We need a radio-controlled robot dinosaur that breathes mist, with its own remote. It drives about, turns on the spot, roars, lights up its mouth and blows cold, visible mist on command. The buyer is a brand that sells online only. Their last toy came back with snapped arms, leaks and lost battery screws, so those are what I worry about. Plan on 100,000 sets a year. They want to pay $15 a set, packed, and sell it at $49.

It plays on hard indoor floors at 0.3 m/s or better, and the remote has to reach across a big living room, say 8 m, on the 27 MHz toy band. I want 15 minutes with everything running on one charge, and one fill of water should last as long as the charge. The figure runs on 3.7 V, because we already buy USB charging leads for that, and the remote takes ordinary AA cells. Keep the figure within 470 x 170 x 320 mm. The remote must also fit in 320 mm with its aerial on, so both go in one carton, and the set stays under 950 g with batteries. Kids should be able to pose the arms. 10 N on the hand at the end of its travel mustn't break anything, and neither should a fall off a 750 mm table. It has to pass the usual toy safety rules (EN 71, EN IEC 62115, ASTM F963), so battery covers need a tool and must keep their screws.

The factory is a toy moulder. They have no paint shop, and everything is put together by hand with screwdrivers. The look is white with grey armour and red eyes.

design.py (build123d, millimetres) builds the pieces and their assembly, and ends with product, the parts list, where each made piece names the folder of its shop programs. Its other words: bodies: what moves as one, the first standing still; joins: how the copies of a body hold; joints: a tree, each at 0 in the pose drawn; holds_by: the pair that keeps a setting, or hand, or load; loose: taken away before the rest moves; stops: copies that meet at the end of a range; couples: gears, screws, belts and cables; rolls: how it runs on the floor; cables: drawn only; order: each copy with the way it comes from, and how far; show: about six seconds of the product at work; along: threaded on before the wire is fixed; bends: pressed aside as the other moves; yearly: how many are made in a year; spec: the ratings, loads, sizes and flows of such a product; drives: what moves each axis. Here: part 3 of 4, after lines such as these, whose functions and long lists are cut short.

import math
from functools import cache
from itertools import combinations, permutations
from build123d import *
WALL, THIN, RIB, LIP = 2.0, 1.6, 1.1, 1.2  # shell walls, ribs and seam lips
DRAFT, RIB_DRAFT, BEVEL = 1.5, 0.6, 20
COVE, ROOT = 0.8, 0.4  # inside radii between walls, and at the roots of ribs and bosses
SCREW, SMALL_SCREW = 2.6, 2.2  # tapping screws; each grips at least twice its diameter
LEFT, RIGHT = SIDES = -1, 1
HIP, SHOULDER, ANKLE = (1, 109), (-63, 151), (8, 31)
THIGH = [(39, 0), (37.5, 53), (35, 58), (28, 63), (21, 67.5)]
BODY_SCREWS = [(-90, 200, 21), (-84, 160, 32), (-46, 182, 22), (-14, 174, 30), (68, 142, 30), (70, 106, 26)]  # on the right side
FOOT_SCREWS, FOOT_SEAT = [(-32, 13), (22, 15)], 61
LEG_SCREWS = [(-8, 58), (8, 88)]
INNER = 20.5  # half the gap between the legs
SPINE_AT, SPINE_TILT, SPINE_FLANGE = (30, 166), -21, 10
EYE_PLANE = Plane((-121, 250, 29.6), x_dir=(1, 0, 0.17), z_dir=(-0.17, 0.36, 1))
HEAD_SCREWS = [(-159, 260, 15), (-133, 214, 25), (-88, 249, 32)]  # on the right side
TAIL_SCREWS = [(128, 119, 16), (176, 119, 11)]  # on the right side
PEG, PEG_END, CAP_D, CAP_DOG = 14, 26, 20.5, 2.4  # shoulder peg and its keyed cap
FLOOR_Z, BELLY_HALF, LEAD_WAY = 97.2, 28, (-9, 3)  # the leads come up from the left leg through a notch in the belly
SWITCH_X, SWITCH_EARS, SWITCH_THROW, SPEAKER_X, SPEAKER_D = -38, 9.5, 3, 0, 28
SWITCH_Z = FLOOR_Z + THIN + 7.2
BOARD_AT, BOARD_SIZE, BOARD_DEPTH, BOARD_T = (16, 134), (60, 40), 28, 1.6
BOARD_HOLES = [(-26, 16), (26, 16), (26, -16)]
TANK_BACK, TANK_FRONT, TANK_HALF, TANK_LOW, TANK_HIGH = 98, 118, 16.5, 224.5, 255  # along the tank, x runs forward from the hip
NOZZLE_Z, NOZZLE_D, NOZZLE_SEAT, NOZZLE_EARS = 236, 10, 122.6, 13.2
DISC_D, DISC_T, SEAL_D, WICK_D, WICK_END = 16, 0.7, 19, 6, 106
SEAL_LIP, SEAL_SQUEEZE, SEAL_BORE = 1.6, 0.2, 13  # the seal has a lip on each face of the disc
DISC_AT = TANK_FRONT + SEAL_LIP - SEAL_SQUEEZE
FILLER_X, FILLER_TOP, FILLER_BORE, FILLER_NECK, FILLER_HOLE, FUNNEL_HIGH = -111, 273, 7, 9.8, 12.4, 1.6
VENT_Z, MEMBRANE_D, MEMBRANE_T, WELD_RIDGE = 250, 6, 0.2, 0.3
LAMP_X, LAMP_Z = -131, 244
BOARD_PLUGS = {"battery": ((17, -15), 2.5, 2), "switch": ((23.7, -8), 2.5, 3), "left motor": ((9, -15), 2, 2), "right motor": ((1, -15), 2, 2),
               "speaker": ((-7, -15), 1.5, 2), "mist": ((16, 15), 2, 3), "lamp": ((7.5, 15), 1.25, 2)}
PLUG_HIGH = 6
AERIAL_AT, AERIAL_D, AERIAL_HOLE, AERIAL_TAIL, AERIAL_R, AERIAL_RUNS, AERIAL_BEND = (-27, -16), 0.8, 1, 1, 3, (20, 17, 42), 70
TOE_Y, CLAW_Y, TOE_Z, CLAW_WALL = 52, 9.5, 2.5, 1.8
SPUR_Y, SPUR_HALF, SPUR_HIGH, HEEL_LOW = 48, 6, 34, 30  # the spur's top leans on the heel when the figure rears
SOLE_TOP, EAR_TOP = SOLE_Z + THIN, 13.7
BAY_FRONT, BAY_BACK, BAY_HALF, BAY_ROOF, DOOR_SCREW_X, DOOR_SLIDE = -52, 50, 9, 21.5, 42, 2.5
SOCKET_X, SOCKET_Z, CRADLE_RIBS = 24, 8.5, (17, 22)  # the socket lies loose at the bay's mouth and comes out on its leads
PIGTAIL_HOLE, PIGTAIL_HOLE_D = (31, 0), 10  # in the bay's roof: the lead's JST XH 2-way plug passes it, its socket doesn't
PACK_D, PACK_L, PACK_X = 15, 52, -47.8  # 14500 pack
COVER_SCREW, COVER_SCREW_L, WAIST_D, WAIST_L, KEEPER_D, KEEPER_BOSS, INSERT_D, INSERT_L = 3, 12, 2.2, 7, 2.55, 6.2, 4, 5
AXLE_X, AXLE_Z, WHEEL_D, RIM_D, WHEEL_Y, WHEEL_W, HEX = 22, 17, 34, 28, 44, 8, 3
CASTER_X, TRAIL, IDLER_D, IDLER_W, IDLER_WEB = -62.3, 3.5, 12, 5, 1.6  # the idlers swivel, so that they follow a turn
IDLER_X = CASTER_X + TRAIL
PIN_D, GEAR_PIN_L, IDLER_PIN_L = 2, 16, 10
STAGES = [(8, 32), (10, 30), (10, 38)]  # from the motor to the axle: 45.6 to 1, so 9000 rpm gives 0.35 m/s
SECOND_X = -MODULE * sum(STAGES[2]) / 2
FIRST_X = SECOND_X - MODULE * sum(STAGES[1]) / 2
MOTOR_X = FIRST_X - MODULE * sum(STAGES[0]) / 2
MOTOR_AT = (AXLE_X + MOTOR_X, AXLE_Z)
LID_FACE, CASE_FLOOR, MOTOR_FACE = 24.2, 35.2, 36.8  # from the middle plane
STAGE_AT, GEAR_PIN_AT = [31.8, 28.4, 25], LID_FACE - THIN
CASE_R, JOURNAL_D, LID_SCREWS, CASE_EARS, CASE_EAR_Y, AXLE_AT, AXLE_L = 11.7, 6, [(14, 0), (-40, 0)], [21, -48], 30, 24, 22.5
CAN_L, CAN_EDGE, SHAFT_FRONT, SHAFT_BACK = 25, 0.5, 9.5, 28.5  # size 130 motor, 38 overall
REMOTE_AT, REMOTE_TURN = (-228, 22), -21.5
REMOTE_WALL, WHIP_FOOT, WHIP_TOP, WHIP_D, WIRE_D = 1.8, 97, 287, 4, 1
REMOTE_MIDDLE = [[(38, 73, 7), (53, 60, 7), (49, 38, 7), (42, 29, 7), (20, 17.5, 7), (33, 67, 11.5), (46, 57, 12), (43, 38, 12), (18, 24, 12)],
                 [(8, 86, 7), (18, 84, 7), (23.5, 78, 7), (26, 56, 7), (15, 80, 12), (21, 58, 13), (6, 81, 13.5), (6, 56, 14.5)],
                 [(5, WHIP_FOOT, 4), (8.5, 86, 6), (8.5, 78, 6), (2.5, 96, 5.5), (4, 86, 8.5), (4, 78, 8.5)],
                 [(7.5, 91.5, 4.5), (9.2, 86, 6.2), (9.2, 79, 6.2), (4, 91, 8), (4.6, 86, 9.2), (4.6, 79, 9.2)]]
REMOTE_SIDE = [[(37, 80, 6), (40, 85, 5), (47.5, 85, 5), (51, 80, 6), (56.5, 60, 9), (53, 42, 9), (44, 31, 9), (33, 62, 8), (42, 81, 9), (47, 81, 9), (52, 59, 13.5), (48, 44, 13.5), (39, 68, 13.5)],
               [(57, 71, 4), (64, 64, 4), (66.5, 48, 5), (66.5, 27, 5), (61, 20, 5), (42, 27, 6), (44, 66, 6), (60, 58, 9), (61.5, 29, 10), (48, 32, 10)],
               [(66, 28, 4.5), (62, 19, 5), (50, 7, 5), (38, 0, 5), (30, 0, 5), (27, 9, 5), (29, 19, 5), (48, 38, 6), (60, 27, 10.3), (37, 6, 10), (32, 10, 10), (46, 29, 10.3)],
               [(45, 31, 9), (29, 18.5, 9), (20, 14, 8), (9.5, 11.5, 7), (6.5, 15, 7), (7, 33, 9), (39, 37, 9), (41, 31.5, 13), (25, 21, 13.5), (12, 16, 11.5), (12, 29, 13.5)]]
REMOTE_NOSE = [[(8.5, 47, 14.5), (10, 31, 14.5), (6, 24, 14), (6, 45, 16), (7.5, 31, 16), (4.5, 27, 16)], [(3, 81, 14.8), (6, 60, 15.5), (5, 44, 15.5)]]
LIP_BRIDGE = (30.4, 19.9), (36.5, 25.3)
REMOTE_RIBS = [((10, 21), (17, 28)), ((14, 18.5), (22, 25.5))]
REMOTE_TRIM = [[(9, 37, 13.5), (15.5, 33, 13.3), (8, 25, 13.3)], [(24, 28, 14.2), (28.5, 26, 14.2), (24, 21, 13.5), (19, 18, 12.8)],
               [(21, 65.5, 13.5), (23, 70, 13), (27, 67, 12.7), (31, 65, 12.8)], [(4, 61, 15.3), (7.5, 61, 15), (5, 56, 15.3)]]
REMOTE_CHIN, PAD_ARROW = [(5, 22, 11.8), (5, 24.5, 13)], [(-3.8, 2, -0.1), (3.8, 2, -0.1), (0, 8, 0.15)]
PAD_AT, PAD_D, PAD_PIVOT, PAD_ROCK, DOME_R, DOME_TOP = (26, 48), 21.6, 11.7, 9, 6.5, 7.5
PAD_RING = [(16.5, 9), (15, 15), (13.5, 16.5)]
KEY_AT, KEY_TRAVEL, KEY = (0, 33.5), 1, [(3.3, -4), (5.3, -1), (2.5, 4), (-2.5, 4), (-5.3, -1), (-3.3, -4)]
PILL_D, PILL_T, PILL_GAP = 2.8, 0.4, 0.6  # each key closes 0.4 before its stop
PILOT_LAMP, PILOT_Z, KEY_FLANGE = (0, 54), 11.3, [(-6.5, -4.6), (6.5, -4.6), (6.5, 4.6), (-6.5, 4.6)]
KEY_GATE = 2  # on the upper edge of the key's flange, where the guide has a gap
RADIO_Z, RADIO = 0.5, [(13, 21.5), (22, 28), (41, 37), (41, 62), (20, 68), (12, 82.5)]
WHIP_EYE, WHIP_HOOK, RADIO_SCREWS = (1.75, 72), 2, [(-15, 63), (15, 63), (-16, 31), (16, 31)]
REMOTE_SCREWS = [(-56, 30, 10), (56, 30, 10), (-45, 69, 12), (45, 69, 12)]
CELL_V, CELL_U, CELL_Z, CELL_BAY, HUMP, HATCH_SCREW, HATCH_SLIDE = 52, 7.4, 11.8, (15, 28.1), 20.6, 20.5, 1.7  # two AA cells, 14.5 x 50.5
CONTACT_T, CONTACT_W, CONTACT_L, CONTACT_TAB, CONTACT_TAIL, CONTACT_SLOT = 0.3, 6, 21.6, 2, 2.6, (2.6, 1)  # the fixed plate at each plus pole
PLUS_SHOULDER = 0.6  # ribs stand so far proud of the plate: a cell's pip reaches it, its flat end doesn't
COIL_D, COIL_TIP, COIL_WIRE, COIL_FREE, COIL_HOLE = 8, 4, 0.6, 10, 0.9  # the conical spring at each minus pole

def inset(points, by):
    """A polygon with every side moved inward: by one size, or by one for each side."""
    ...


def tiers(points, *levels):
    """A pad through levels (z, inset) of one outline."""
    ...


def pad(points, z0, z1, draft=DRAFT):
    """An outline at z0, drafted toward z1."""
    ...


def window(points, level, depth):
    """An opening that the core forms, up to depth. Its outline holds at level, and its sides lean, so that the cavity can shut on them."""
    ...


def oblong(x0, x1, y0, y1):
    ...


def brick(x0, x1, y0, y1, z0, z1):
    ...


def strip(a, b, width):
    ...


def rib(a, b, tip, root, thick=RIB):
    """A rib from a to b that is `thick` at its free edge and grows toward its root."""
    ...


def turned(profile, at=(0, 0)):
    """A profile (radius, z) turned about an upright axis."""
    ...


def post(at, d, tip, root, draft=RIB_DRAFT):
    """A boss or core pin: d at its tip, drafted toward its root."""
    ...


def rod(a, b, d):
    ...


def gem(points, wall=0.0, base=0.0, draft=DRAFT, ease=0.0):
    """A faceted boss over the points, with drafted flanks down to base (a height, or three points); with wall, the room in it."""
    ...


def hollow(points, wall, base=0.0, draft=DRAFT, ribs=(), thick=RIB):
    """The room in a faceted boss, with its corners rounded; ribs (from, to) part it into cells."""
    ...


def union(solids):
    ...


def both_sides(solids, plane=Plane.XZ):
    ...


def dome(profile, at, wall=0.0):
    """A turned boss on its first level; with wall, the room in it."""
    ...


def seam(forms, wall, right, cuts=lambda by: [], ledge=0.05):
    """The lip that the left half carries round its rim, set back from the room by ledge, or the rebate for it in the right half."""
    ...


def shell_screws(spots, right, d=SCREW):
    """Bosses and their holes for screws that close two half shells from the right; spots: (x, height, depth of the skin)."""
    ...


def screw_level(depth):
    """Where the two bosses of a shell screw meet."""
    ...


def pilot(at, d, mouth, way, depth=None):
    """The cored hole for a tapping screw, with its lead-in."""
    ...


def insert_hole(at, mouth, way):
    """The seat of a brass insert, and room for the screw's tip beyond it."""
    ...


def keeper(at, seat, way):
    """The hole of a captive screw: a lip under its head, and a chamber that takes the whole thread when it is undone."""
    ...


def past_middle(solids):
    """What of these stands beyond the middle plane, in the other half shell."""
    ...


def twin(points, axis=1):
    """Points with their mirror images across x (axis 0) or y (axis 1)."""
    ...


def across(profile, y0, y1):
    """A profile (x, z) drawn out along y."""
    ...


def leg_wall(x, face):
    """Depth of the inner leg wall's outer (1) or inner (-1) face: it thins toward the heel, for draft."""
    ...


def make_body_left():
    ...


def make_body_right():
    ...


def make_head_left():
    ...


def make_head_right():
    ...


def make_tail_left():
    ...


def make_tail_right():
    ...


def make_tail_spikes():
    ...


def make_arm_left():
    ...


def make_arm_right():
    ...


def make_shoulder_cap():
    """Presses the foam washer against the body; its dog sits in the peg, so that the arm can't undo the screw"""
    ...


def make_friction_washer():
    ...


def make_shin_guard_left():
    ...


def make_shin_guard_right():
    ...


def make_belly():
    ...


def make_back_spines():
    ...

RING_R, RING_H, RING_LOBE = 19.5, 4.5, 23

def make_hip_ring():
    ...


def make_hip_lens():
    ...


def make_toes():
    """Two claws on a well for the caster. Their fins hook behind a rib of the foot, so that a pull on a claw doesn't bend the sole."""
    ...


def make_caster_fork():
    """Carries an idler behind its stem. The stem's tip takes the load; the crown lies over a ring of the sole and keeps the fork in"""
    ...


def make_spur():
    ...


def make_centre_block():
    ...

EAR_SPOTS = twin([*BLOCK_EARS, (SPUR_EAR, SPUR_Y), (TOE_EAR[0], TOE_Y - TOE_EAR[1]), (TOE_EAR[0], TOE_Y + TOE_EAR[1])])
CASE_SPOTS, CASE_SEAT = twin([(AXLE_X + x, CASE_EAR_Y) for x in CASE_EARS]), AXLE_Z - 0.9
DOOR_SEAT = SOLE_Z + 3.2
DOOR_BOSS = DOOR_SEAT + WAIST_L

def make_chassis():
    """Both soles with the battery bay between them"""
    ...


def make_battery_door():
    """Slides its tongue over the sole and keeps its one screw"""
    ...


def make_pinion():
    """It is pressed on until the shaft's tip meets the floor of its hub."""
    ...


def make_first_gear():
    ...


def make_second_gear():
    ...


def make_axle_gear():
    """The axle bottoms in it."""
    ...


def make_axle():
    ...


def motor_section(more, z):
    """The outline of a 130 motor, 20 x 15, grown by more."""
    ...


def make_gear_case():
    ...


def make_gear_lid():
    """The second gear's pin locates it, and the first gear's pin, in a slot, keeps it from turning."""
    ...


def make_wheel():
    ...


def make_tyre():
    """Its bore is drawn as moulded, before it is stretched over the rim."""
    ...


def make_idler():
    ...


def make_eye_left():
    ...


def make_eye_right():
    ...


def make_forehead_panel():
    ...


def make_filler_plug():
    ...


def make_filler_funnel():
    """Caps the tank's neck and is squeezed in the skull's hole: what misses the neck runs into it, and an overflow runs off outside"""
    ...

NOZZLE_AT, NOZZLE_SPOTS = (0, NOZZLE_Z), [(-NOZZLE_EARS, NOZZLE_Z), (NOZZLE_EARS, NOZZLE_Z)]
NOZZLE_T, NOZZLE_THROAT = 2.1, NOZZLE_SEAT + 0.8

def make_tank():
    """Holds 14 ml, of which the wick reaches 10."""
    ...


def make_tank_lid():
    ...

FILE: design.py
def make_nozzle():
    """Its land presses the seal all round, so that condensate can leave only by the mouth."""
    top, r, land = NOZZLE_SEAT + NOZZLE_T, NOZZLE_D / 2, DISC_AT + DISC_T + SEAL_LIP - SEAL_SQUEEZE
    with BuildPart() as nozzle:
        with BuildSketch(Plane.XY.offset(NOZZLE_SEAT)):
            with Locations(NOZZLE_AT):
                Circle(SEAL_D / 2 + 1.5)
                SlotCenterToCenter(2 * NOZZLE_EARS, 8)
        extrude(amount=NOZZLE_T)
        add(turned([(0, land), (SEAL_D / 2 - 0.4, land), (SEAL_D / 2 - 0.1, NOZZLE_SEAT), (r, top), (r - 0.1, 131.5), (0, 131.5)], NOZZLE_AT))
        add(turned([(0, land), (SEAL_BORE / 2 - 0.3, land), (3.3, NOZZLE_THROAT), (3.7, 131.5), (0, 131.5)], NOZZLE_AT), mode=Mode.SUBTRACT)
        with Locations(*((*at, top) for at in NOZZLE_SPOTS)):
            Hole(SMALL_SCREW / 2 + 0.15)
    return nozzle.part


def make_disc_seal():
    """A grommet that wraps the disc's rim, so that the disc touches only rubber; each lip is squeezed by an eighth."""
    bore, groove, rim, front = SEAL_BORE / 2, DISC_D / 2, SEAL_D / 2 - 0.3, DISC_T + SEAL_LIP
    with BuildPart() as seal:
        add(turned([(bore, -SEAL_LIP), (rim, -SEAL_LIP), (rim, front), (bore, front), (bore, DISC_T), (groove, DISC_T), (groove, 0), (bore, 0)]))
        add(brick(-1.2, 1.2, -rim - 1, 0.5 - groove, DISC_T - 0.1, front), mode=Mode.SUBTRACT)  # way for the disc's leads, outside the sealing band
    return seal.part


SPRING_D, SPRING_WIRE, SPRING_FREE, SPRING_FITTED = 5.6, 0.35, 11, WICK_END - TANK_BACK + WELD_RIDGE


def make_wick_spring():
    """Presses the wick with 0.4 N; its coils are drawn as a plain ring"""
    with BuildPart() as spring:
        with BuildSketch():
            Circle(SPRING_D / 2)
            Circle(SPRING_D / 2 - SPRING_WIRE, mode=Mode.SUBTRACT)
        extrude(amount=SPRING_FITTED)
    return spring.part


def make_main_board():
    with BuildPart() as board:
        with BuildSketch():
            Rectangle(*BOARD_SIZE)
            with Locations(*BOARD_HOLES):
                Circle(SCREW / 2 + 0.15, mode=Mode.SUBTRACT)
            with Locations(AERIAL_AT):
                Circle(AERIAL_HOLE / 2, mode=Mode.SUBTRACT)
        extrude(amount=BOARD_T)
    return board.part


def make_aerial():
    """Stands off the board, rises and runs forward under the spines"""
    stand, rise, run = AERIAL_RUNS
    with BuildPart() as aerial:
        with BuildLine(Plane.YZ) as foot:
            leg = Line((0, 0), (0, stand))
            JernArc(leg @ 1, leg % 1, AERIAL_R, -90)
        with BuildLine(Plane.XY.offset(stand + AERIAL_R)) as top:
            leg = Line((0, AERIAL_R), (0, AERIAL_R + rise))
            bend = JernArc(leg @ 1, leg % 1, AERIAL_R, -AERIAL_BEND)
            Line(bend @ 1, bend @ 1 + (bend % 1) * run)
        with BuildSketch():
            Circle(AERIAL_D / 2)
        sweep(path=Wire([*foot.edges(), *top.edges()]))
    return aerial.part


# ---------------------------------------------------------------- remote
RADIO_TOP = RADIO_Z + BOARD_T
PAD_SPOTS = twin([PAD_AT], 0)[::-1]
DOME_SPOTS = [(-PAD_AT[0], PAD_AT[1] + DOME_R), (-PAD_AT[0], PAD_AT[1] - DOME_R), (PAD_AT[0] - DOME_R, PAD_AT[1]), (PAD_AT[0] + DOME_R, PAD_AT[1]), KEY_AT]
PLUS_SPOTS = [(way * CELL_U, CELL_V + way * (CELL_BAY[1] - CONTACT_T / 2)) for way in SIDES]
MINUS_SPOTS = [(way * CELL_U, CELL_V - way * (CELL_BAY[1] - COIL_WIRE / 2)) for way in SIDES]
HATCH_AT, HATCH_SEAT = (HATCH_SCREW, CELL_V), HUMP + THIN
HATCH_BOSS = HATCH_SEAT - WAIST_L
PAD_ROOF, KEY_ROOF = PAD_RING[-1][1] - THIN, 16 - REMOTE_WALL


@cache
def remote_forms(wall=0.0):
    return [*(gem(twin(g, 0), wall, ease=0.7) for g in REMOTE_MIDDLE), *both_sides([gem(g, wall, ease=0.7) for g in REMOTE_SIDE], Plane.YZ)]


def remote_rooms():
    return [*(hollow(twin(g, 0), REMOTE_WALL) for g in REMOTE_MIDDLE), *both_sides([hollow(g, REMOTE_WALL) for g in REMOTE_SIDE], Plane.YZ)]


def lip_bridges(back):
    """Where grip and cheek run together the front's lip crosses over, and the back's rim ends square"""
    outline = inset(strip(*LIP_BRIDGE, 1.4), -0.1 * back)
    return both_sides([pad(outline, 0, LIP + 0.2 if back else -LIP, 0)], Plane.YZ)


def whip_hole():
    r = WHIP_D / 2 + 0.05
    return rod((0, WHIP_FOOT - 9, 0), (0, WHIP_FOOT + 2, 0), 2 * r).fuse(brick(-r, r, WHIP_FOOT - 9, WHIP_FOOT + 2, -3, 0))


def trunnion_seats():
    """Posts that take the pads' trunnions, and the notches in them."""
    posts, notches = [], []
    for at, turn in zip(PAD_SPOTS, (0, 90)):
        for angle in (turn, turn + 180):
            place = Location((*at, 0), (0, 0, angle))
            posts.append(pad(oblong(13.2, 15.6, -2.8, 2.8), PAD_PIVOT - 2.5, 17, -1).moved(place))
            notches += [s.moved(place) for s in (rod((12, 0, PAD_PIVOT), (14.7, 0, PAD_PIVOT), 2.6).fuse(brick(12, 14.7, -1.3, 1.3, PAD_PIVOT - 3, PAD_PIVOT)),)]
    return posts, notches


def make_remote_front():
    bosses, holes = shell_screws(REMOTE_SCREWS, False, SMALL_SCREW)
    posts, notches = trunnion_seats()
    key, flange = ([(KEY_AT[0] + u, KEY_AT[1] + v) for u, v in outline] for outline in (KEY, KEY_FLANGE))
    with BuildPart() as front:
        add([*remote_forms(), *(gem(twin(g, 0), ease=0.5) for g in REMOTE_NOSE), *(dome(PAD_RING, at) for at in PAD_SPOTS)])
        add(both_sides([tiers(strip(a, b, 2.4), (10.5, -0.4), (14.3, 0.4)) for a, b in REMOTE_RIBS], Plane.YZ))
        add([*both_sides([gem(g, base=8.5, draft=BEVEL) for g in REMOTE_TRIM], Plane.YZ), gem(twin(REMOTE_CHIN, 0), base=9, draft=BEVEL)])
        room = union([*remote_rooms(), hollow(twin(REMOTE_NOSE[0], 0), REMOTE_WALL), *(post(at, 26.2, PAD_ROOF, 0, 1) for at in PAD_SPOTS)])
        add(room.cut(*bosses, *posts, pad(inset(flange, -1.3), KEY_ROOF - 3.5, 17, -RIB_DRAFT), *(post(at, 2 * SMALL_SCREW, RADIO_TOP, 20) for at in (*RADIO_SCREWS, WHIP_EYE))), mode=Mode.SUBTRACT)
        add([*seam(remote_forms, REMOTE_WALL, False), *lip_bridges(False)])
        add(pad(oblong(-KEY_GATE, KEY_GATE, KEY_AT[1], flange[-1][1] + 2), KEY_ROOF, 9, -RIB_DRAFT), mode=Mode.SUBTRACT)
        add([*holes, *notches, whip_hole(), *(pilot(at, SMALL_SCREW, RADIO_TOP, 1) for at in (*RADIO_SCREWS, WHIP_EYE)), pad(inset(key, -0.2), 12, 18, 0), pad(inset(flange, -0.12), KEY_ROOF, 9, -RIB_DRAFT),
             *(rod((*at, PAD_ROOF - 1), (*at, 20), PAD_D + 1.8) for at in PAD_SPOTS), rod((*PILOT_LAMP, 8), (*PILOT_LAMP, 20), 3.3), rod((*PILOT_LAMP, 8), (*PILOT_LAMP, PILOT_Z + 1.1), 4.1)], mode=Mode.SUBTRACT)
    return front.part


def cell_bay(wall=0.0):
    u, v = CELL_BAY
    bay = pad(oblong(-u - wall, u + wall, CELL_V - v - wall, CELL_V + v + wall), CELL_Z - 7.2 - wall, HUMP + 2, -RIB_DRAFT)
    return bay.fillet(COVE + wall, bay.edges() - bay.edges().group_by(Axis.Z)[-1])


def on_cell(way):
    """In the back shell: the middle of a cell's bed, with y toward its plus pole."""
    return Location((-way * CELL_U, CELL_V, 0), (0, 0, 90 - 90 * way))


def bay_windows():
    """Windows for the contacts and the springs, and the slot for the hatch's tongue."""
    top, end, plate, coil = CELL_Z - 7.2 + COVE + 0.2, CELL_BAY[1], CONTACT_W / 2 + 0.25, COIL_D / 2 + 0.4
    windows = [brick(-plate, plate, end - 2.5, end, 0, top), brick(-coil, coil, -end, COIL_FREE + 0.5 - end, 0, top)]
    return [*(w.moved(on_cell(way)) for way in SIDES for w in windows), window(oblong(-CELL_BAY[0] - 3, -CELL_BAY[0] + 0.5, CELL_V - 3.8, CELL_V + 3.8), HUMP - REMOTE_WALL, HUMP - REMOTE_WALL)]


def cell_mark():
    """A cell's outline, sunk into its bed, with plus and minus standing in it."""
    with BuildSketch(Plane.XY.offset(CELL_Z - 7.2), mode=Mode.PRIVATE) as mark:
        Polygon(*twin([(4.5, -15), (4.5, 19), (2, 19), (2, 21.5)], 0), align=None)
        with Locations((0, 13), (0, -10)):
            Rectangle(6, 1.4, mode=Mode.SUBTRACT)
        with Locations((0, 13)):
            Rectangle(1.4, 6, mode=Mode.SUBTRACT)
    return Solid.extrude(mark.sketch.face(), (0, 0, -0.4))


def hatch_well(wall=0.0):
    """Room for the hatch's screw boss to slide in."""
    with BuildSketch(Plane.XY.offset(HATCH_BOSS - wall), mode=Mode.PRIVATE) as slot:
        with Locations((HATCH_SCREW + HATCH_SLIDE / 2, CELL_V)):
            SlotCenterToCenter(HATCH_SLIDE, KEEPER_BOSS + 0.4 + 2 * wall)
    return Solid.extrude_taper(slot.sketch.face(), (0, 0, HUMP - HATCH_BOSS + wall + 0.5), -RIB_DRAFT)


def make_remote_back():
    """Lies as in its mould, with the cell bay up"""
    bosses, holes = shell_screws(REMOTE_SCREWS, True, SMALL_SCREW)
    hump = twin([(27.5, 34, HUMP), (27.5, 62, HUMP), (17.5, 83, HUMP), (17.5, 21, HUMP), (31, 31, 11), (31, 58, 11)], 0)
    with BuildPart() as back:
        add([*remote_forms(), gem(hump, base=4, ease=1)])
        room = union([*remote_rooms(), hollow(hump, REMOTE_WALL, 4, ribs=[((0, 0), (0, WHIP_FOOT))], thick=2 * (CELL_BAY[0] + THIN) - 0.2), *seam(remote_forms, REMOTE_WALL, True), *lip_bridges(True)])
        add(room.cut(*bosses, cell_bay(THIN), hatch_well(THIN), post(HATCH_AT, 2 * INSERT_D - 0.4, HATCH_BOSS - INSERT_L - 2.7, HATCH_BOSS)), mode=Mode.SUBTRACT)
        add(past_middle(bosses))
        end, gap = CELL_BAY[1], CONTACT_W / 2 + 0.25
        shoulders = both_sides([pad(oblong(gap, gap + 1.6, end - CONTACT_T - PLUS_SHOULDER - 0.08, end + 1), CELL_Z - 7.2, CELL_Z + 5, RIB_DRAFT)], Plane.YZ)
        add(cell_bay().cut(*(s.moved(on_cell(way)) for way in SIDES for s in shoulders)), mode=Mode.SUBTRACT)
        add([*holes, whip_hole(), *bay_windows(), hatch_well(), *insert_hole(HATCH_AT, HATCH_BOSS, -1), *(cell_mark().moved(on_cell(way)) for way in SIDES)], mode=Mode.SUBTRACT)
    return back.part


def make_remote_hatch():
    """Slides its tongue under the bay's rim and keeps its one screw"""
    u, v = CELL_BAY
    under = HUMP - REMOTE_WALL - 0.1
    with BuildPart() as hatch:
        with BuildSketch(Plane.XY.offset(HUMP)):
            with Locations((0, CELL_V)):
                RectangleRounded(2 * u + 1.6, 2 * v + 3, 1.5)
            with Locations((HATCH_SCREW - 3, CELL_V)):
                SlotCenterToCenter(9, 10)
        extrude(amount=THIN)
        add([rib((3 - u, CELL_V + dv), (u - 3, CELL_V + dv), CELL_Z + 7.4, HUMP) for dv in (-14, 14)])
        add([post(HATCH_AT, 8.8, HATCH_SEAT + 2.5, HATCH_SEAT, 2), post(HATCH_AT, KEEPER_BOSS, HATCH_BOSS, HUMP)])
        add(across([(-u + 0.1, HUMP), (-u + 0.1, under), (-u - 1.5, under), (-u - 1.5, under - 1.1), (-u + 1.2, under - 1.1), (-u + 1.3, HUMP)], CELL_V - 3, CELL_V + 3))
        add([post(HATCH_AT, 2 * COVER_SCREW + 0.2, HATCH_SEAT, HATCH_SEAT + 3), keeper(HATCH_AT, HATCH_SEAT, -1), brick(-u - 2, -u + 0.1, CELL_V - 3.5, CELL_V + 3.5, HUMP, HUMP + 2)], mode=Mode.SUBTRACT)
    return hatch.part


def make_pad():
    """A rocker on two trunnions, with a stem over each of two switches; its pivot is at the origin."""
    r, crown = PAD_D / 2, 18.7 - PAD_PIVOT
    with BuildPart() as rocker:
        with BuildSketch(Plane.XZ):
            with BuildLine():
                Polyline((0, crown - 2.1), (2, crown - 2.1), (r - 1.7, crown - 1.6), (r - 1.5, 0), (r + 1.8, 0), (r + 1.8, 1.2), (r, 1.2), (r - 0.1, crown - 0.6), (r - 0.7, crown))
                ThreePointArc((r - 0.7, crown), (5.5, crown - 0.43), (1, crown - 0.6))
                Polyline((1, crown - 0.6), (0, crown - 0.6), (0, crown - 2.1))
            make_face()
            fillet(vertices().sort_by_distance((r - 1.7, crown - 1.6))[0], COVE)
        revolve(axis=Axis.Z)
        add(both_sides([gem(PAD_ARROW, base=-1).moved(Pos(0, 0, crown))]))
        add([rod((way * (r - 0.8), 0, 0), (way * 14.5, 0, 0), 2.4) for way in (-1, 1)])
        foot = RADIO_TOP + 0.05 - PAD_PIVOT
        add([turned([(0, foot), (0.6, foot), (1.2, foot + 3), (1.35, crown - 1.5), (0, crown - 1.5)]), *(post((0, y), 2.4, DOME_TOP - PAD_PIVOT, crown - 1.5) for y in (-DOME_R, DOME_R))])
    return rocker.part


def make_centre_key():
    with BuildPart() as key:
        add(tiers(KEY, (KEY_ROOF, 0), (16.8, 0.05), (17.5, 0.9)))
        add(pad(KEY_FLANGE, KEY_ROOF - 1.2, KEY_ROOF, 0))
        add(pad(inset(KEY, 1.4), KEY_ROOF - 1.2, 16, 1), mode=Mode.SUBTRACT)
        add([post((0, 0), 2.4, DOME_TOP, 16.3), *(post((u, -2.5), 1.8, RADIO_TOP + KEY_TRAVEL, KEY_ROOF - 1.2) for u in (-5.4, 5.4))])
    return key.part


def make_keypad():
    """Five domes, which are the keys' springs and carry the carbon pills"""
    mat, top = 1, DOME_TOP - RADIO_TOP
    with BuildPart() as keypad:
        with BuildSketch():
            Polygon(*twin([(20, 27.5), (39, 42), (39, 56), (30, 60), (20, 60), (12, 46)], 0), align=None)
            with Locations(*RADIO_SCREWS[2:]):
                Circle(SMALL_SCREW + 0.05, mode=Mode.SUBTRACT)
            with Locations(*((KEY_AT[0] + u, KEY_AT[1] - 2.5) for u in (-5.4, 5.4))):
                Circle(1.2, mode=Mode.SUBTRACT)
            for at, turn in zip(PAD_SPOTS, (90, 0)):  # the pads' middle stems slide on the board
                with Locations(at):
                    SlotOverall(4.8, 2.6, rotation=turn, mode=Mode.SUBTRACT)
        extrude(amount=mat)
        add([turned([(0, mat), (3.9, mat), (2.3, 3), (2.1, top), (0, top)], at) for at in DOME_SPOTS])
        add([turned([(0, 0), (3.3, 0), (3.1, mat), (1.8, 2.6), (1.5, 2.6), (PILL_D / 2, PILL_GAP + PILL_T), (0, PILL_GAP + PILL_T)], at) for at in DOME_SPOTS], mode=Mode.SUBTRACT)
    return keypad.part


def make_remote_board():
    with BuildPart() as board:
        with BuildSketch():
            Polygon(*twin(RADIO, 0), align=None)
            with Locations(*RADIO_SCREWS, WHIP_EYE):
                Circle(SMALL_SCREW / 2 + 0.15, mode=Mode.SUBTRACT)
            with Locations(*PLUS_SPOTS):
                SlotOverall(*CONTACT_SLOT, mode=Mode.SUBTRACT)
            with Locations(*MINUS_SPOTS):
                Circle(COIL_HOLE / 2, mode=Mode.SUBTRACT)
            with Locations(*((PILOT_LAMP[0] + u, PILOT_LAMP[1]) for u in (-1.27, 1.27))):
                Circle(0.45, mode=Mode.SUBTRACT)
        extrude(amount=BOARD_T)
    return board.part


def make_cell_contact():
    """A plate with a solder tab, backed by the bay's end wall: x runs from the tab's end, z toward the cell"""
    with BuildPart() as contact:
        with BuildSketch():
            Polygon(*twin([(0, CONTACT_TAB / 2), (CONTACT_TAIL, CONTACT_TAB / 2), (CONTACT_TAIL, CONTACT_W / 2), (CONTACT_L, CONTACT_W / 2)])[::-1], align=None)
        extrude(amount=CONTACT_T)
    return contact.part


WIRE_TOP, SLEEVE_FOOT, SLEEVE_TOP, SLEEVE_BORE = WHIP_TOP - 6, WHIP_FOOT - 8, WHIP_TOP - 3, WIRE_D + 0.1


def make_whip_wire():
    with BuildPart() as wire:
        with BuildLine() as path:
            straight = Line((0, WIRE_TOP), (0, WHIP_EYE[1]))
            hook = JernArc(straight @ 1, straight % 1, WHIP_EYE[0], 180)
            Line(hook @ 1, hook @ 1 + (hook % 1) * WHIP_HOOK)
        with BuildSketch(Plane((0, WIRE_TOP, 0), z_dir=(0, 1, 0))):
            Circle(WIRE_D / 2)
        sweep(path=path.line)
    return wire.part


def make_whip_sleeve():
    with BuildPart() as sleeve:
        with BuildSketch():
            Circle(WHIP_D / 2)
            Circle(SLEEVE_BORE / 2, mode=Mode.SUBTRACT)
        extrude(amount=SLEEVE_TOP - SLEEVE_FOOT)
    return sleeve.part


def make_whip_tip():
    with BuildPart() as tip:
        with BuildSketch(Plane.XZ):
            with BuildLine():
                Polyline((0.5, 3), (0, 3), (0, 0), (WHIP_D / 2 + 0.03, 0), (WHIP_D / 2 + 0.1, -8), (3.3, -8), (3.1, 0))
                RadiusArc((3.1, 0), (0.5, 3), -3.1)
            make_face()
        revolve(axis=Axis.Z)
    return tip.part


# ---------------------------------------------------------------- bought parts
@cache
def tapping_screw(d, length):
    r, high = 0.95 * d, 0.83 * d
    with BuildPart() as screw:
        add(turned([(0, -length), (0.1 * d, -length), (d / 2, 0.8 * d - length), (d / 2, 0), (r, 0), (r, 0.55 * high), (0.66 * r, high), (0, high)]))
        with BuildSketch(Plane.XY.offset(high)):
            Rectangle(d, 0.25 * d)
            Rectangle(0.25 * d, d)
        extrude(amount=-0.5 * high, mode=Mode.SUBTRACT)
    return screw.part


def make_cover_screw():
    r, waist = COVER_SCREW / 2, WAIST_D / 2
    with BuildPart() as screw:
        add(turned([(0, -COVER_SCREW_L), (r - 0.35, -COVER_SCREW_L), (r, 0.35 - COVER_SCREW_L), (r, -WAIST_L), (waist, -WAIST_L), (waist, 0), (2.8, 0), (2.8, 1.1), (1.6, 2.4), (0, 2.4)]))
        with BuildSketch(Plane.XY.offset(2.4)):
            Rectangle(3, 0.7)
            Rectangle(0.7, 3)
        extrude(amount=-1.4, mode=Mode.SUBTRACT)
    return screw.part


def make_insert():
    with BuildPart() as insert:
        Cylinder(INSERT_D / 2, INSERT_L, align=(Align.CENTER, Align.CENTER, Align.MAX))
        Hole(COVER_SCREW / 2)
    return insert.part


def dowel(length):
    r = PIN_D / 2
    with BuildPart() as pin:
        add(turned([(0, 0), (r - 0.2, 0), (r, 0.2), (r, length - 0.2), (r - 0.2, length), (0, length)]))
    return pin.part


def make_motor():
    """Size 130: the can behind its front face at z = 0, the shaft toward -z."""
    section = motor_section(0, 0)
    with BuildPart() as can:
        extrude(section, amount=CAN_L)
        fillet(can.edges().group_by(Axis.Z)[0], CAN_EDGE)
        add([rod((0, 0, -1.6), (0, 0, 0), 6), rod((0, 0, CAN_L), (0, 0, CAN_L + 2.3), 10), *(brick(-1, 1, y - 0.2, y + 0.2, CAN_L, CAN_L + 2) for y in (-7.5, 7.5))])
        add([rod((0, 0, -2), (0, 0, SHAFT_BACK), PIN_D + 0.06), rod((0, 0, 2), (0, 0, 21), 13)], mode=Mode.SUBTRACT)
    return can.part


def make_motor_rotor():
    with BuildPart() as rotor:
        add([rod((0, 0, -SHAFT_FRONT), (0, 0, SHAFT_BACK), PIN_D), rod((0, 0, 2.1), (0, 0, 20.9), 12.4)])
    return rotor.part


def make_battery_pack():
    with BuildPart() as pack:
        Cylinder(PACK_D / 2, PACK_L, align=(Align.CENTER, Align.CENTER, Align.MIN))
        fillet(pack.edges().filter_by(GeomType.CIRCLE), 1)
    return pack.part


def make_battery_socket():
    """In-line housing with its mouth at x = 0; its collar lies between the ribs of the cradle."""
    front, back = (x - SOCKET_X for x in CRADLE_RIBS)
    with BuildPart() as socket:
        add([brick(-10, 0, -3.5, 3.5, -2.5, 2.5), brick(front + 0.9, back - 0.9, -4.5, 4.5, -3.2, 2.5)])
        add(brick(-5, 0, -2.7, 2.7, -1.7, 1.7), mode=Mode.SUBTRACT)
    return socket.part


def make_battery_plug():
    with BuildPart() as plug:
        add([brick(-5, 0, -2.71, 2.71, -1.71, 1.71), brick(0, 7, -3.2, 3.2, -2.2, 2.2)])
    return plug.part


def make_switch():
    with BuildPart() as switch:
        add([brick(-3.5, 3.5, -7, 7, -7, 0), brick(-3.5, 3.5, -11.5, 11.5, 0, 0.5), *(brick(-0.6, 0.6, y - 0.2, y + 0.2, 0.5, 4) for y in (-3, 0, 3))])
        add([brick(-2.05, 2.05, -2 - SWITCH_THROW / 2, 2 + SWITCH_THROW / 2, -7, -3), brick(-2.55, 2.55, -2.6 - SWITCH_THROW / 2, 2.6 + SWITCH_THROW / 2, -4, -1.5)], mode=Mode.SUBTRACT)
        with Locations((0, -SWITCH_EARS), (0, SWITCH_EARS)):
            Hole(SMALL_SCREW / 2 + 0.1)
    return switch.part


def make_switch_knob():
    with BuildPart() as knob:
        add([brick(-2, 2, -2, 2, -14, -3.95), brick(-2.5, 2.5, -2.5, 2.5, -3.95, -1.55)])
    return knob.part


def make_speaker():
    r = SPEAKER_D / 2
    with BuildPart() as speaker:
        add(turned([(0, 1.5), (r - 2, 0.6), (r - 2, 0), (r, 0), (r, 2.2), (8, 3.4), (8, 5.5), (0, 5.5)]))
    return speaker.part


def lamp(leads):
    with BuildPart() as led:
        add([turned([(0, 0), (1.9, 0), (1.9, 1), (1.5, 1), (1.5, 3.7), (0, 3.7)]), *(brick(u - 0.25, u + 0.25, -0.25, 0.25, -leads, 0) for u in (-1.27, 1.27))])
        with Locations((0, 0, 3.7)):
            Sphere(1.5, arc_size1=0, align=(Align.CENTER, Align.CENTER, Align.MIN))
    return led.part


def disc(d, thick):
    with BuildPart() as plain:
        Cylinder(d / 2, thick, align=(Align.CENTER, Align.CENTER, Align.MIN))
    return plain.part


CELL_L = 50.3


def make_cell():
    with BuildPart() as cell:
        add(turned([(0, 0), (6.75, 0), (7.15, 0.5), (7.15, 48.6), (6.75, 49.1), (2.55, 49.1), (2.55, CELL_L), (0, CELL_L)]))
    return cell.part


COIL_FITTED = 2 * CELL_BAY[1] - CONTACT_T - CELL_L


def make_cell_spring():
    """Presses the shortest cell with 3.3 N and the longest with 4.6 N, and closes flat unharmed; its coils are drawn as a plain cone"""
    base, tip, axis = COIL_D / 2, COIL_TIP / 2, RADIO_Z + CONTACT_TAIL + CELL_Z
    with BuildPart() as spring:
        add(turned([(base - COIL_WIRE, 0), (base, 0), (base, COIL_WIRE), (tip, COIL_FITTED), (tip - COIL_WIRE, COIL_FITTED), (base - COIL_WIRE, COIL_WIRE)], (axis, 0)))
        add(rod((0, 0, COIL_WIRE / 2), (axis - base + COIL_WIRE / 2, 0, COIL_WIRE / 2), COIL_WIRE - 0.02))
    return spring.part


# ---------------------------------------------------------------- places
FLIP = Rot(180, 0, 0)
SIDE = Plane.XZ.location
FRONT = Plane((0, 0, 0), x_dir=(0, -1, 0), z_dir=(-1, 0, 0)).location
MIST = FRONT * Pos(*NOZZLE_AT)
TANK_LID = FRONT * Pos(0, 0, -WELD_RIDGE)  # stands on the ridge that welding melts flat
BOARD = Plane((BOARD_AT[0], -BOARD_DEPTH, BOARD_AT[1]), x_dir=(-1, 0, 0), z_dir=(0, 1, 0)).location
RIGHT_EYE = Plane(tuple(a * b for a, b in zip(EYE_PLANE.origin, (1, 1, -1))), x_dir=tuple(a * b for a, b in zip(EYE_PLANE.x_dir, (1, 1, -1))), z_dir=tuple(a * b for a, b in zip(EYE_PLANE.z_dir, (-1, -1, 1))))
REMOTE = Location((*REMOTE_AT, 0), (0, 0, REMOTE_TURN)) * SIDE
REMOTE_BACK = REMOTE * Rot(0, 180, 0)
PACK_Z = SOLE_TOP + 0.2 + PACK_D / 2


def flank(way, x, h, depth):
    """A place on the left or right side, with z pointing outward."""
    return Location((x, way * depth, h), (-90 * way, 0, 0))


def bay_end(way, end):
    """The place of a contact of one cell (way) at the bay's lower or upper end, with z toward the cell."""
    return REMOTE * Plane((way * CELL_U, CELL_V + end * CELL_BAY[1], RADIO_Z + CONTACT_TAIL), x_dir=(0, 0, -1), z_dir=(0, -end, 0)).location


def closing(spots):
    """Places of the screws that close two half shells from the right."""
    return [flank(RIGHT, x, h, THIN - screw_level(depth)) for x, h, depth in spots]


DRIVES = [flank(way, AXLE_X, AXLE_Z, 0) for way in SIDES]

if __name__ == "__main__":
    screw, small_screw = tapping_screw(SCREW, 8), tapping_screw(SMALL_SCREW, 6.5)
    toes, spur, hip_ring, hip_lens, rocker, contact, cell = make_toes(), make_spur(), make_hip_ring(), make_hip_lens(), make_pad(), make_cell_contact(), make_cell()
    gear_case, gear_lid, motor, rotor, pinion = make_gear_case(), make_gear_lid(), make_motor(), make_motor_rotor(), make_pinion()
    first_gear, second_gear, axle_gear, axle = make_first_gear(), make_second_gear(), make_axle_gear(), make_axle()
    wheel, tyre, idler, gear_pin, idler_pin = make_wheel(), make_tyre(), make_idler(), dowel(GEAR_PIN_L), dowel(IDLER_PIN_L)
    friction_washer, shoulder_cap, pill = make_friction_washer(), make_shoulder_cap(), disc(PILL_D, PILL_T)
    fork, coil, insert, cover_screw = make_caster_fork(), make_cell_spring(), make_insert(), make_cover_screw()
    assembly = Compound(children=[
        Location() * make_chassis(),  # Chassis-1
        *[Pos(0, way * TOE_Y) * toes for way in SIDES],  # Toes
        *[Pos(0, way * SPUR_Y) * spur for way in SIDES],  # Spur
        Location() * make_centre_block(),  # Centre block-1

        *[Pos(*at, EAR_TOP) * screw for at in EAR_SPOTS],  # Ear screw
        *[Pos(CASTER_X, way * TOE_Y) * fork for way in SIDES],  # Caster fork
        *[flank(way, IDLER_X, IDLER_D / 2, TOE_Y) * idler for way in SIDES],  # Idler
        *[flank(way, IDLER_X, IDLER_D / 2, TOE_Y - IDLER_PIN_L / 2) * idler_pin for way in SIDES],  # Idler pin
        *[drive * gear_case for drive in DRIVES],  # Gear case
        *[drive * gear_lid for drive in DRIVES],  # Gear lid
        *[drive * Pos(*at, LID_FACE - THIN) * FLIP * small_screw for drive in DRIVES for at in LID_SCREWS],  # Lid screw
        *[Pos(*at, AXLE_Z + 0.92) * screw for at in CASE_SPOTS],  # Case screw
        *[drive * Pos(MOTOR_X, 0, MOTOR_FACE) * motor for drive in DRIVES],  # Motor
        *[drive * Pos(MOTOR_X, 0, MOTOR_FACE) * rotor for drive in DRIVES],  # Motor rotor
        *[drive * Pos(MOTOR_X, 0) * pinion for drive in DRIVES],  # Pinion
        *[drive * Pos(x, 0, GEAR_PIN_AT) * gear_pin for drive in DRIVES for x in (FIRST_X, SECOND_X)],  # Gear pin
        *[drive * Pos(FIRST_X, 0) * first_gear for drive in DRIVES],  # First gear
        *[drive * Pos(SECOND_X, 0) * second_gear for drive in DRIVES],  # Second gear
        *[drive * axle_gear for drive in DRIVES],  # Axle gear
        *[drive * Pos(0, 0, AXLE_AT) * axle for drive in DRIVES],  # Axle
        *[drive * Pos(0, 0, WHEEL_Y) * wheel for drive in DRIVES],  # Wheel
        *[drive * Pos(0, 0, WHEEL_Y) * tyre for drive in DRIVES],  # Tyre
        Location((PACK_X, 0, PACK_Z), (0, 90, 0)) * make_battery_pack(),  # Battery pack-1
        Pos(SOCKET_X, 0, SOCKET_Z) * make_battery_socket(),  # Battery socket-1
        Pos(SOCKET_X, 0, SOCKET_Z) * make_battery_plug(),  # Battery plug-1
        Location() * make_battery_door(),  # Battery door-1
        Pos(DOOR_SCREW_X, 0, DOOR_BOSS) * FLIP * insert,  # Door insert-1
        Pos(DOOR_SCREW_X, 0, DOOR_SEAT) * FLIP * cover_screw,  # Door screw-1
        SIDE * make_body_left(),  # Body left-1
        SIDE * make_body_right(),  # Body right-1
        *[place * screw for place in closing(BODY_SCREWS)],  # Body screw
        *[flank(way, *at, FOOT_SEAT) * screw for way in SIDES for at in FOOT_SCREWS],  # Foot screw
        FRONT * make_shin_guard_left(),  # Shin guard left-1
        FRONT * make_shin_guard_right(),  # Shin guard right-1
        *[flank(way, x, h, leg_wall(x, -1)) * FLIP * screw for way in SIDES for x, h in LEG_SCREWS],  # Leg screw
        *[flank(way, *HIP, THIGH[-1][1]) * hip_ring for way in SIDES],  # Hip ring
        *[flank(way, *HIP, THIGH[-1][1] + RING_H) * hip_lens for way in SIDES],  # Hip lens
        Location((SPINE_AT[0], 0, SPINE_AT[1]), (0, -SPINE_TILT, 0)) * make_back_spines(),  # Back spines-1
        Location() * make_belly(),  # Belly-1
        Pos(SWITCH_X, 0, SWITCH_Z) * make_switch(),  # Power switch-1
        Pos(SWITCH_X, -SWITCH_THROW / 2, SWITCH_Z) * make_switch_knob(),  # Switch knob-1
        *[Pos(SWITCH_X, way * SWITCH_EARS, SWITCH_Z + 0.5) * small_screw for way in SIDES],  # Switch screw
        Pos(SPEAKER_X, 0, FLOOR_Z + THIN) * make_speaker(),  # Speaker-1
        BOARD * make_main_board(),  # Main board-1
        BOARD * Pos(*AERIAL_AT, -AERIAL_TAIL) * make_aerial(),  # Aerial-1
        *[BOARD * Pos(*at, BOARD_T) * screw for at in BOARD_HOLES],  # Board screw
        SIDE * make_arm_left(),  # Arm left-1
        SIDE * make_arm_right(),  # Arm right-1
        *[flank(way, *SHOULDER, PEG_END) * friction_washer for way in SIDES],  # Friction washer
        *[flank(way, *SHOULDER, PEG_END - WALL) * shoulder_cap for way in SIDES],  # Shoulder cap
        *[flank(way, *SHOULDER, PEG_END - WALL) * FLIP * screw for way in SIDES],  # Shoulder screw
        SIDE * make_tail_left(),  # Tail left-1
        SIDE * make_tail_right(),  # Tail right-1
        SIDE * make_tail_spikes(),  # Tail spikes-1
        *[place * small_screw for place in closing(TAIL_SCREWS)],  # Tail screw
        SIDE * make_head_left(),  # Head left-1
        SIDE * make_head_right(),  # Head right-1
        *[place * screw for place in closing(HEAD_SCREWS)],  # Head screw
        SIDE * EYE_PLANE.location * make_eye_left(),  # Eye left-1
        SIDE * RIGHT_EYE.location * make_eye_right(),  # Eye right-1
        Location() * make_forehead_panel(),  # Forehead panel-1
        Pos(FILLER_X, 0, FILLER_TOP) * make_filler_plug(),  # Filler plug-1
        Pos(FILLER_X, 0, FILLER_TOP) * make_filler_funnel(),  # Filler funnel-1
        FRONT * make_tank(),  # Tank-1
        TANK_LID * make_tank_lid(),  # Tank lid-1
        TANK_LID * Pos(0, VENT_Z, TANK_BACK - THIN - MEMBRANE_T) * disc(MEMBRANE_D, MEMBRANE_T),  # Vent membrane-1
        TANK_LID * Pos(*NOZZLE_AT, TANK_BACK) * make_wick_spring(),  # Wick spring-1
        MIST * Pos(0, 0, WICK_END) * disc(WICK_D, DISC_AT - WICK_END),  # Wick-1
        MIST * Pos(0, 0, DISC_AT) * make_disc_seal(),  # Disc seal-1
        MIST * Pos(0, 0, DISC_AT) * disc(DISC_D, DISC_T),  # Mist disc-1
        FRONT * make_nozzle(),  # Nozzle-1
        *[FRONT * Pos(*at, NOZZLE_SEAT + NOZZLE_T) * small_screw for at in NOZZLE_SPOTS],  # Nozzle screw
        FRONT * Pos(0, LAMP_Z, -LAMP_X) * lamp(4),  # Mouth lamp-1
        REMOTE * make_remote_front(),  # Remote front-1
        REMOTE_BACK * make_remote_back(),  # Remote back-1
        *[REMOTE * Pos(u, v, screw_level(depth) - THIN) * FLIP * small_screw for u, v, depth in REMOTE_SCREWS],  # Remote screw
        *[REMOTE * Location((*at, PAD_PIVOT), (0, 0, turn)) * rocker for at, turn in zip(PAD_SPOTS, (0, 90))],  # Pad
        REMOTE * Pos(*KEY_AT) * make_centre_key(),  # Centre key-1
        REMOTE * Pos(0, 0, RADIO_TOP) * make_keypad(),  # Keypad-1
        *[REMOTE * Pos(*at, RADIO_TOP + PILL_GAP) * pill for at in DOME_SPOTS],  # Carbon pill
        REMOTE * Pos(0, 0, RADIO_Z) * make_remote_board(),  # Remote board-1
        *[REMOTE * Pos(*at, RADIO_Z) * FLIP * small_screw for at in RADIO_SCREWS],  # Radio screw
        REMOTE * Pos(*PILOT_LAMP, PILOT_Z) * lamp(PILOT_Z - RADIO_Z + 0.5),  # Pilot lamp-1
        *[bay_end(way, way) * contact for way in SIDES],  # Cell contact
        *[bay_end(way, -way) * coil for way in SIDES],  # Cell spring
        *[bay_end(way, -way) * Pos(RADIO_Z + CONTACT_TAIL + CELL_Z, 0, COIL_FITTED) * cell for way in SIDES],  # Cell
        REMOTE_BACK * make_remote_hatch(),  # Remote hatch-1
        REMOTE_BACK * Pos(*HATCH_AT, HATCH_BOSS) * insert,  # Hatch insert-1
        REMOTE_BACK * Pos(*HATCH_AT, HATCH_SEAT) * cover_screw,  # Hatch screw-1
        REMOTE * make_whip_wire(),  # Whip wire-1
        REMOTE * Pos(*WHIP_EYE, RADIO_Z - WIRE_D) * FLIP * tapping_screw(SMALL_SCREW, 8),  # Whip screw-1
        REMOTE * Location((0, SLEEVE_FOOT, 0), (-90, 0, 0)) * make_whip_sleeve(),  # Whip sleeve-1
        REMOTE * Location((0, SLEEVE_TOP, 0), (-90, 0, 0)) * make_whip_tip(),  # Whip tip-1
    ])


# ---------------------------------------------------------------- product
WHITE, GREY, DARK, RED = "#ecebe7 plastic", "#6c6c6a plastic", "#2a2a2a plastic", "#c8161d plastic"
UP, DOWN, AFT, AHEAD = [0, 0, 1], [0, 0, -1], [1, 0, 0], [-1, 0, 0]
NAMES = {LEFT: "left", RIGHT: "right"}
INDEX = {LEFT: 1, RIGHT: 2}
RUN = 160
PILLS = [f"Carbon pill-{n}" for n in range(1, len(DOME_SPOTS) + 1)]
CONTACTS = [f"Cell {name}-{n}" for name in ("contact", "spring") for n in (1, 2)]


def spot(place, *local):
    return [round(v, 3) for v in (place * Pos(*local)).position]


def heading(place, *local):
    return [round(a - b, 4) for a, b in zip((place * Pos(*local)).position, place.position)]


def copies(name, *numbers):
    return [f"{name}-{n}" for n in numbers]


def made(name, material, finish, **more):
    return {name: {"folder": name.lower().replace(" ", "_"), "material": material, "finish": finish, **more}}


def put(names, way=None, travel=30, **more):
    return {"put": [names] if isinstance(names, str) else names, **({"from": way, "travel": travel} if way else {}), **more}


def lead(colour, *points, d=1.0):
    """A wire of the figure that runs smoothly through the points."""
    runs = [(Vector(b) - Vector(a)) / math.dist(a, b) ** 2 for a, b in zip(points, points[1:])]
    ways = [(a + b).normalized() for a, b in zip([runs[0], *runs], [*runs, runs[-1]])]
    return {"d": d, "finish": f"{colour} plastic", "through": [["figure", [round(v, 2) for v in p], [round(v, 3) for v in way]] for p, way in zip(points, ways)]}


def plug(name, pin):
    """The last two points of a wire that ends in a plug of the main board."""
    (u, v), pitch, ways = BOARD_PLUGS[name]
    return [spot(BOARD, u + (pin - 1.5) * pitch * (ways - 1), v, BOARD_T + high) for high in (PLUG_HIGH + 7, 0)]


def up_leg(lane):
    """Six wires lie side by side on the left leg's inner wall, between its screw bosses, and are tacked there before the leg is closed."""
    y, shift = -INNER - 1, 1.4 * lane
    return [(shift - 1.5, y - 0.5, 45), (shift - 1, y, 58), (shift - 6.5, y, 86), (shift - 6.5, y, 101)]


def to_board(name, pin, lane):
    """From the belly's notch, in a bow under the board, into a plug."""
    above, end = plug(name, pin)
    return [((above[0] + 1.4 * lane - 6.5) / 2, -15, 106 + 0.4 * lane), (above[0], -7.5, 113), above, end]


def down_neck(y):
    """The head's wires hang in a drip loop in the jaw, and rise over the rim of the neck."""
    return [(-118, y, 216), (-113, y, 213.5), (-108, y, 217), (-102, y, 221.5), (-94, y, 220), (-89, y, 214), (-79, y, 199), (-60, y, 174), (-35, y - 4, 160)]


def out_of_block(lane):
    """Through the centre block's left notch, and over the gear case to the leg."""
    x, z = -30.3 + 1.3 * (lane % 2), 27.6 - 1.6 * (lane // 2)
    return [(x, -14, z), (x, -23, z), (x + 6, -28 - 1.4 * lane, 31), (1.4 * lane - 10, -27 - 1.4 * lane, 34), *up_leg(lane)]


def pack_lead(way):
    y = way * 5.5
    return lead(("black", "red")[way > 0], (PACK_X + PACK_L, y, PACK_Z), (PACK_X + PACK_L + 5, y, 10), (CRADLE_RIBS[0] - 2, y, 7.2), (CRADLE_RIBS[1] + 2, y, 7.2),
                (SOCKET_X + 8, way * 6.2, 11.5), (SOCKET_X + 11.6, way * 3.6, 10.5), (SOCKET_X + 8, way, SOCKET_Z), (SOCKET_X + 7, way, SOCKET_Z))


def pigtail(pin):
    """The socket's lead: 50 mm of it lie slack in the bay and in a bow above it."""
    (x, y), side, lane = PIGTAIL_HOLE, 1.4 * (1.5 - pin), pin + 1
    return lead(("red", "black")[pin - 1], (SOCKET_X - 10, side, SOCKET_Z), (SOCKET_X - 11, side, SOCKET_Z), (SOCKET_X - 15.5, side, SOCKET_Z + 4.5), (SOCKET_X - 11, side, SOCKET_Z + 9), (CRADLE_RIBS[1] + 3, side, 16.5),
                (x, y + side, BAY_ROOF + 0.5), (x + 1, y + side, 34), (x - 9, y + side - 2, 41), (-15, y + side - 6, 26.5),
                *out_of_block(lane), *to_board("battery", pin, lane), d=1.2)


def motor_lead(way, pin):
    """The right motor's pair crosses under the centre block, so that the right leg closes over no wire."""
    x, y, z, lane = MOTOR_AT[0], MOTOR_FACE + CAN_L + 1, AXLE_Z + (pin - 1.5) * 15, pin - 1 + 4 * (way == LEFT)
    if way == LEFT:
        start = [(x + 1, -y, z), *([(x + 7, -y, z), (x + 11, 5 - y, z + 4), (x + 11.5, 10 - y, 24)], [(x + 5, -y, z + 2), (x + 10, 5 - y, 30)])[pin - 1], (3 + 1.4 * pin, -36, 34), *up_leg(lane)]
    else:
        through = out_of_block(lane)
        start = [(x - 1, y, z), *([(x - 7, y, z), (x - 11, y - 5, z + 5), (x - 13, y - 10, 24)], [(x - 5, y, z + 1), (x - 10, y - 5, 27)])[pin - 1], (through[0][0] + 2, 38, 27.6), (through[0][0], 24, through[0][2]), *through]
    return lead(("black", "red")[pin - 1], *start, *to_board(f"{NAMES[way]} motor", pin, lane))


def gear_train(way):
    """Joints, couples and steps of assembly of one wheel drive."""
    side, n, drive, out, inward = NAMES[way], INDEX[way], DRIVES[INDEX[way] - 1], [0, way, 0], [0, -way, 0]
    shafts = [("wheel", 0, "Axle gear"), ("second gear", SECOND_X, "Second gear"), ("first gear", FIRST_X, "First gear"), ("rotor", MOTOR_X, "Pinion")]
    joints = [{"name": f"{side} {name}", "type": "hinge", "on": "figure", "moves": f"{side} {name}", "at": spot(drive, x, 0, CASE_EAR_Y), "axis": [0, -1, 0]} for name, x, _ in shafts]
    couples = [{"follows": f"{side} {b[0]}", "drive": f"{side} {a[0]}", "ratio": -big / small, "between": [f"{b[2]}-{n}", f"{a[2]}-{n}"]} for a, b, (small, big) in zip(shafts, shafts[1:], STAGES[::-1])]
    steps = [{"group": f"{side} motor", "steps": [put([f"Motor-{n}", f"Motor rotor-{n}"]), put(f"Pinion-{n}", inward, 10)]},
             {"group": f"{side} tyred wheel", "steps": [put(f"Wheel-{n}"), put(f"Tyre-{n}", out, 10)]},
             {"group": f"{side} output", "steps": [put(f"Axle gear-{n}"), put(f"Axle-{n}", out, 16)]},
             {"group": f"{side} drive", "steps": [put(f"Gear case-{n}"), put(copies("Gear pin", 2 * n - 1, 2 * n), inward, 20), put(f"@{side} motor", out, 25),
                                                  put(f"First gear-{n}", inward, 20), put(f"Second gear-{n}", inward, 20), put(f"@{side} output", inward, 30), put(f"Gear lid-{n}", inward, 20),
                                                  put(copies("Lid screw", 2 * n - 1, 2 * n), inward, 10), put(f"@{side} tyred wheel", out, 15)]},
             {"group": f"{side} caster", "steps": [put(f"Caster fork-{n}"), put(f"Idler-{n}", DOWN, 15), put(f"Idler pin-{n}", FROM_RIGHT, 15)]}]
    return joints, couples, steps


def half_body(way, *more):
    """A body half takes its arm and hip ring before it is closed."""
    side, n, out, inward = NAMES[way], INDEX[way], [0, way, 0], [0, -way, 0]
    return {"group": f"{side} half", "steps": [put(f"Body {side}-1"), put(f"Arm {side}-1", out, 20), *(put(f"{name}-{n}", inward, 12) for name in ("Friction washer", "Shoulder cap", "Shoulder screw")),
                                              put(f"Hip ring-{n}", out, 10), put(f"Hip lens-{n}", out, 10), *more]}


FROM_RIGHT, FROM_LEFT = [0, 1, 0], [0, -1, 0]
TRAINS = [gear_train(way) for way in SIDES]
TO_USER, FROM_BEHIND = heading(REMOTE, 0, 0, 1), heading(REMOTE, 0, 0, -1)
MOTOR = {"bought": "brushed DC motor size 130, 3.7 V 9000 rpm 0.5 A, with knurled shaft and 100 nF suppressor", "finish": "zinc steel", "material": "steel"}
CAPTIVE = {"bought": f"captive pan head screw M{COVER_SCREW}x{COVER_SCREW_L}, waisted", "finish": "zinc steel", "material": "steel", "grams": 0.8,
           "threads": [{"male": True, "d": COVER_SCREW, "pitch": 0.5, "from": [0, 0, -WAIST_L], "to": [0, 0, -COVER_SCREW_L]}]}
SWITCH = {"bought": "slide switch 23 x 7 mm, holes at 19 mm, 6 V 3 A", "material": "steel"}

product = {
    "name": "Radio-controlled robot dinosaur with mist breath",
    "yearly": 100000,
    "pieces": {
        **{k: v for name in ("Body left", "Body right", "Head left", "Head right", "Tail left", "Tail right", "Tank", "Tank lid", "Gear case", "Gear lid",
                             "Remote front", "Remote back", "Remote hatch", "Centre key", "Shoulder cap") for k, v in made(name, "ABS", WHITE).items()},
        **{k: v for name in ("Arm left", "Arm right", "Shin guard left", "Shin guard right", "Belly", "Back spines", "Tail spikes", "Forehead panel", "Toes", "Spur", "Centre block",
                             "Chassis", "Battery door") for k, v in made(name, "ABS", GREY).items()},
        **made("Nozzle", "ABS", DARK), **made("Hip ring", "ABS", DARK), **made("Hip lens", "ABS", "#9c2414 plastic"), **made("Eye left", "ABS", "#c8401a plastic"), **made("Eye right", "ABS", "#c8401a plastic"), **made("Pad", "ABS", RED),
        **made("Pinion", "PA6", "white plastic"), **made("Second gear", "PA6", "white plastic"), **made("Caster fork", "PA6", "black plastic"),
        **made("First gear", "acetal (POM)", "white plastic"), **made("Axle gear", "acetal (POM)", "white plastic"), **made("Wheel", "acetal (POM)", "white plastic"), **made("Idler", "acetal (POM)", "black plastic"),
        **made("Axle", "cold-heading steel C10C", "zinc steel"), **made("Tyre", "rubber NR", "black rubber"), **made("Friction washer", "foam", "black foam"),
        **made("Filler plug", "silicone", "white rubber"), **made("Filler funnel", "silicone", "white rubber"), **made("Disc seal", "silicone", "white rubber"), **made("Keypad", "silicone", "grey rubber"),
        **made("Wick spring", "stainless steel 304", "stainless steel"), **made("Whip wire", "stainless steel 304", "stainless steel"), **made("Aerial", "brass C260", "brass"),
        **made("Whip sleeve", "PVC", "black plastic"), **made("Whip tip", "PVC", RED), **made("Cell contact", "phosphor bronze", "nickel"),
        **made("Main board", "FR4", "green plastic"), **made("Remote board", "FR4", "green plastic"),
        **{f"{name} screw": {"bought": "TAPPING 2.6x8"} for name in ("Case", "Body", "Foot", "Board", "Shoulder", "Head")},
        **{f"{name} screw": {"bought": "TAPPING 2.6x8", "finish": "blackened steel"} for name in ("Ear", "Leg")},
        **{f"{name} screw": {"bought": "TAPPING 2.2x6.5"} for name in ("Lid", "Switch", "Tail", "Nozzle", "Remote", "Radio")},
        "Gear pin": {"bought": f"ISO2338 2x{GEAR_PIN_L}"}, "Idler pin": {"bought": f"ISO2338 2x{IDLER_PIN_L}"},
        "Door screw": CAPTIVE, "Hatch screw": CAPTIVE, **{f"{name} insert": {"bought": f"INSERT M{COVER_SCREW}x{INSERT_L}"} for name in ("Door", "Hatch")}, "Whip screw": {"bought": "TAPPING 2.2x8"},
        "Motor": {**MOTOR, "grams": 11}, "Motor rotor": {**MOTOR, "grams": 6},
        "Power switch": {**SWITCH, "finish": "zinc steel", "grams": 1.2}, "Switch knob": {**SWITCH, "finish": RED, "material": "PA6", "grams": 0.3},
        "Battery pack": {"bought": "lithium-ion pack 14500, 3.7 V 500 mAh, with protection circuit and PTC thermistor built in", "finish": "blue plastic", "material": "steel", "grams": 20},
        "Battery socket": {"bought": "keyed two-pole in-line socket 3 A", "finish": "black plastic", "material": "PA6", "grams": 0.5},
        "Battery plug": {"bought": "keyed two-pole plug 3 A", "finish": "black plastic", "material": "PA6", "grams": 0.3},
        "Speaker": {"bought": "speaker 28 mm, 8 ohm 1 W", "finish": "zinc steel", "material": "steel", "grams": 5},
        "Mist disc": {"bought": "piezo mesh atomiser disc 16 mm, 110 kHz 1.5 W", "finish": "stainless steel", "material": "stainless steel 304", "grams": 0.6},
        "Vent membrane": {"bought": "self-adhesive hydrophobic vent membrane 6 mm, acrylic copolymer", "finish": "white plastic", "material": "acrylic", "grams": 0.01},
        "Carbon pill": {"bought": "conductive rubber pill 2.8 x 0.4", "finish": "black rubber", "material": "silicone", "grams": 0.003},
        "Wick": {"bought": "fibre wick 6 mm", "finish": "white felt", "material": "felt", "grams": 0.1},
        "Mouth lamp": {"bought": "LED 3", "finish": "clear"},
        "Pilot lamp": {"bought": "red LED 3 mm with long leads, 2 V 5 mA", "finish": RED, "material": "epoxy", "grams": 0.2},
        "Cell": {"bought": "CELL AA"},
        "Cell spring": {"bought": f"conical AA contact spring with solder leg, {COIL_D} x {COIL_FREE} free, wire {COIL_WIRE}, 1 N/mm", "finish": "nickel", "material": "spring steel", "grams": 0.3},
    },
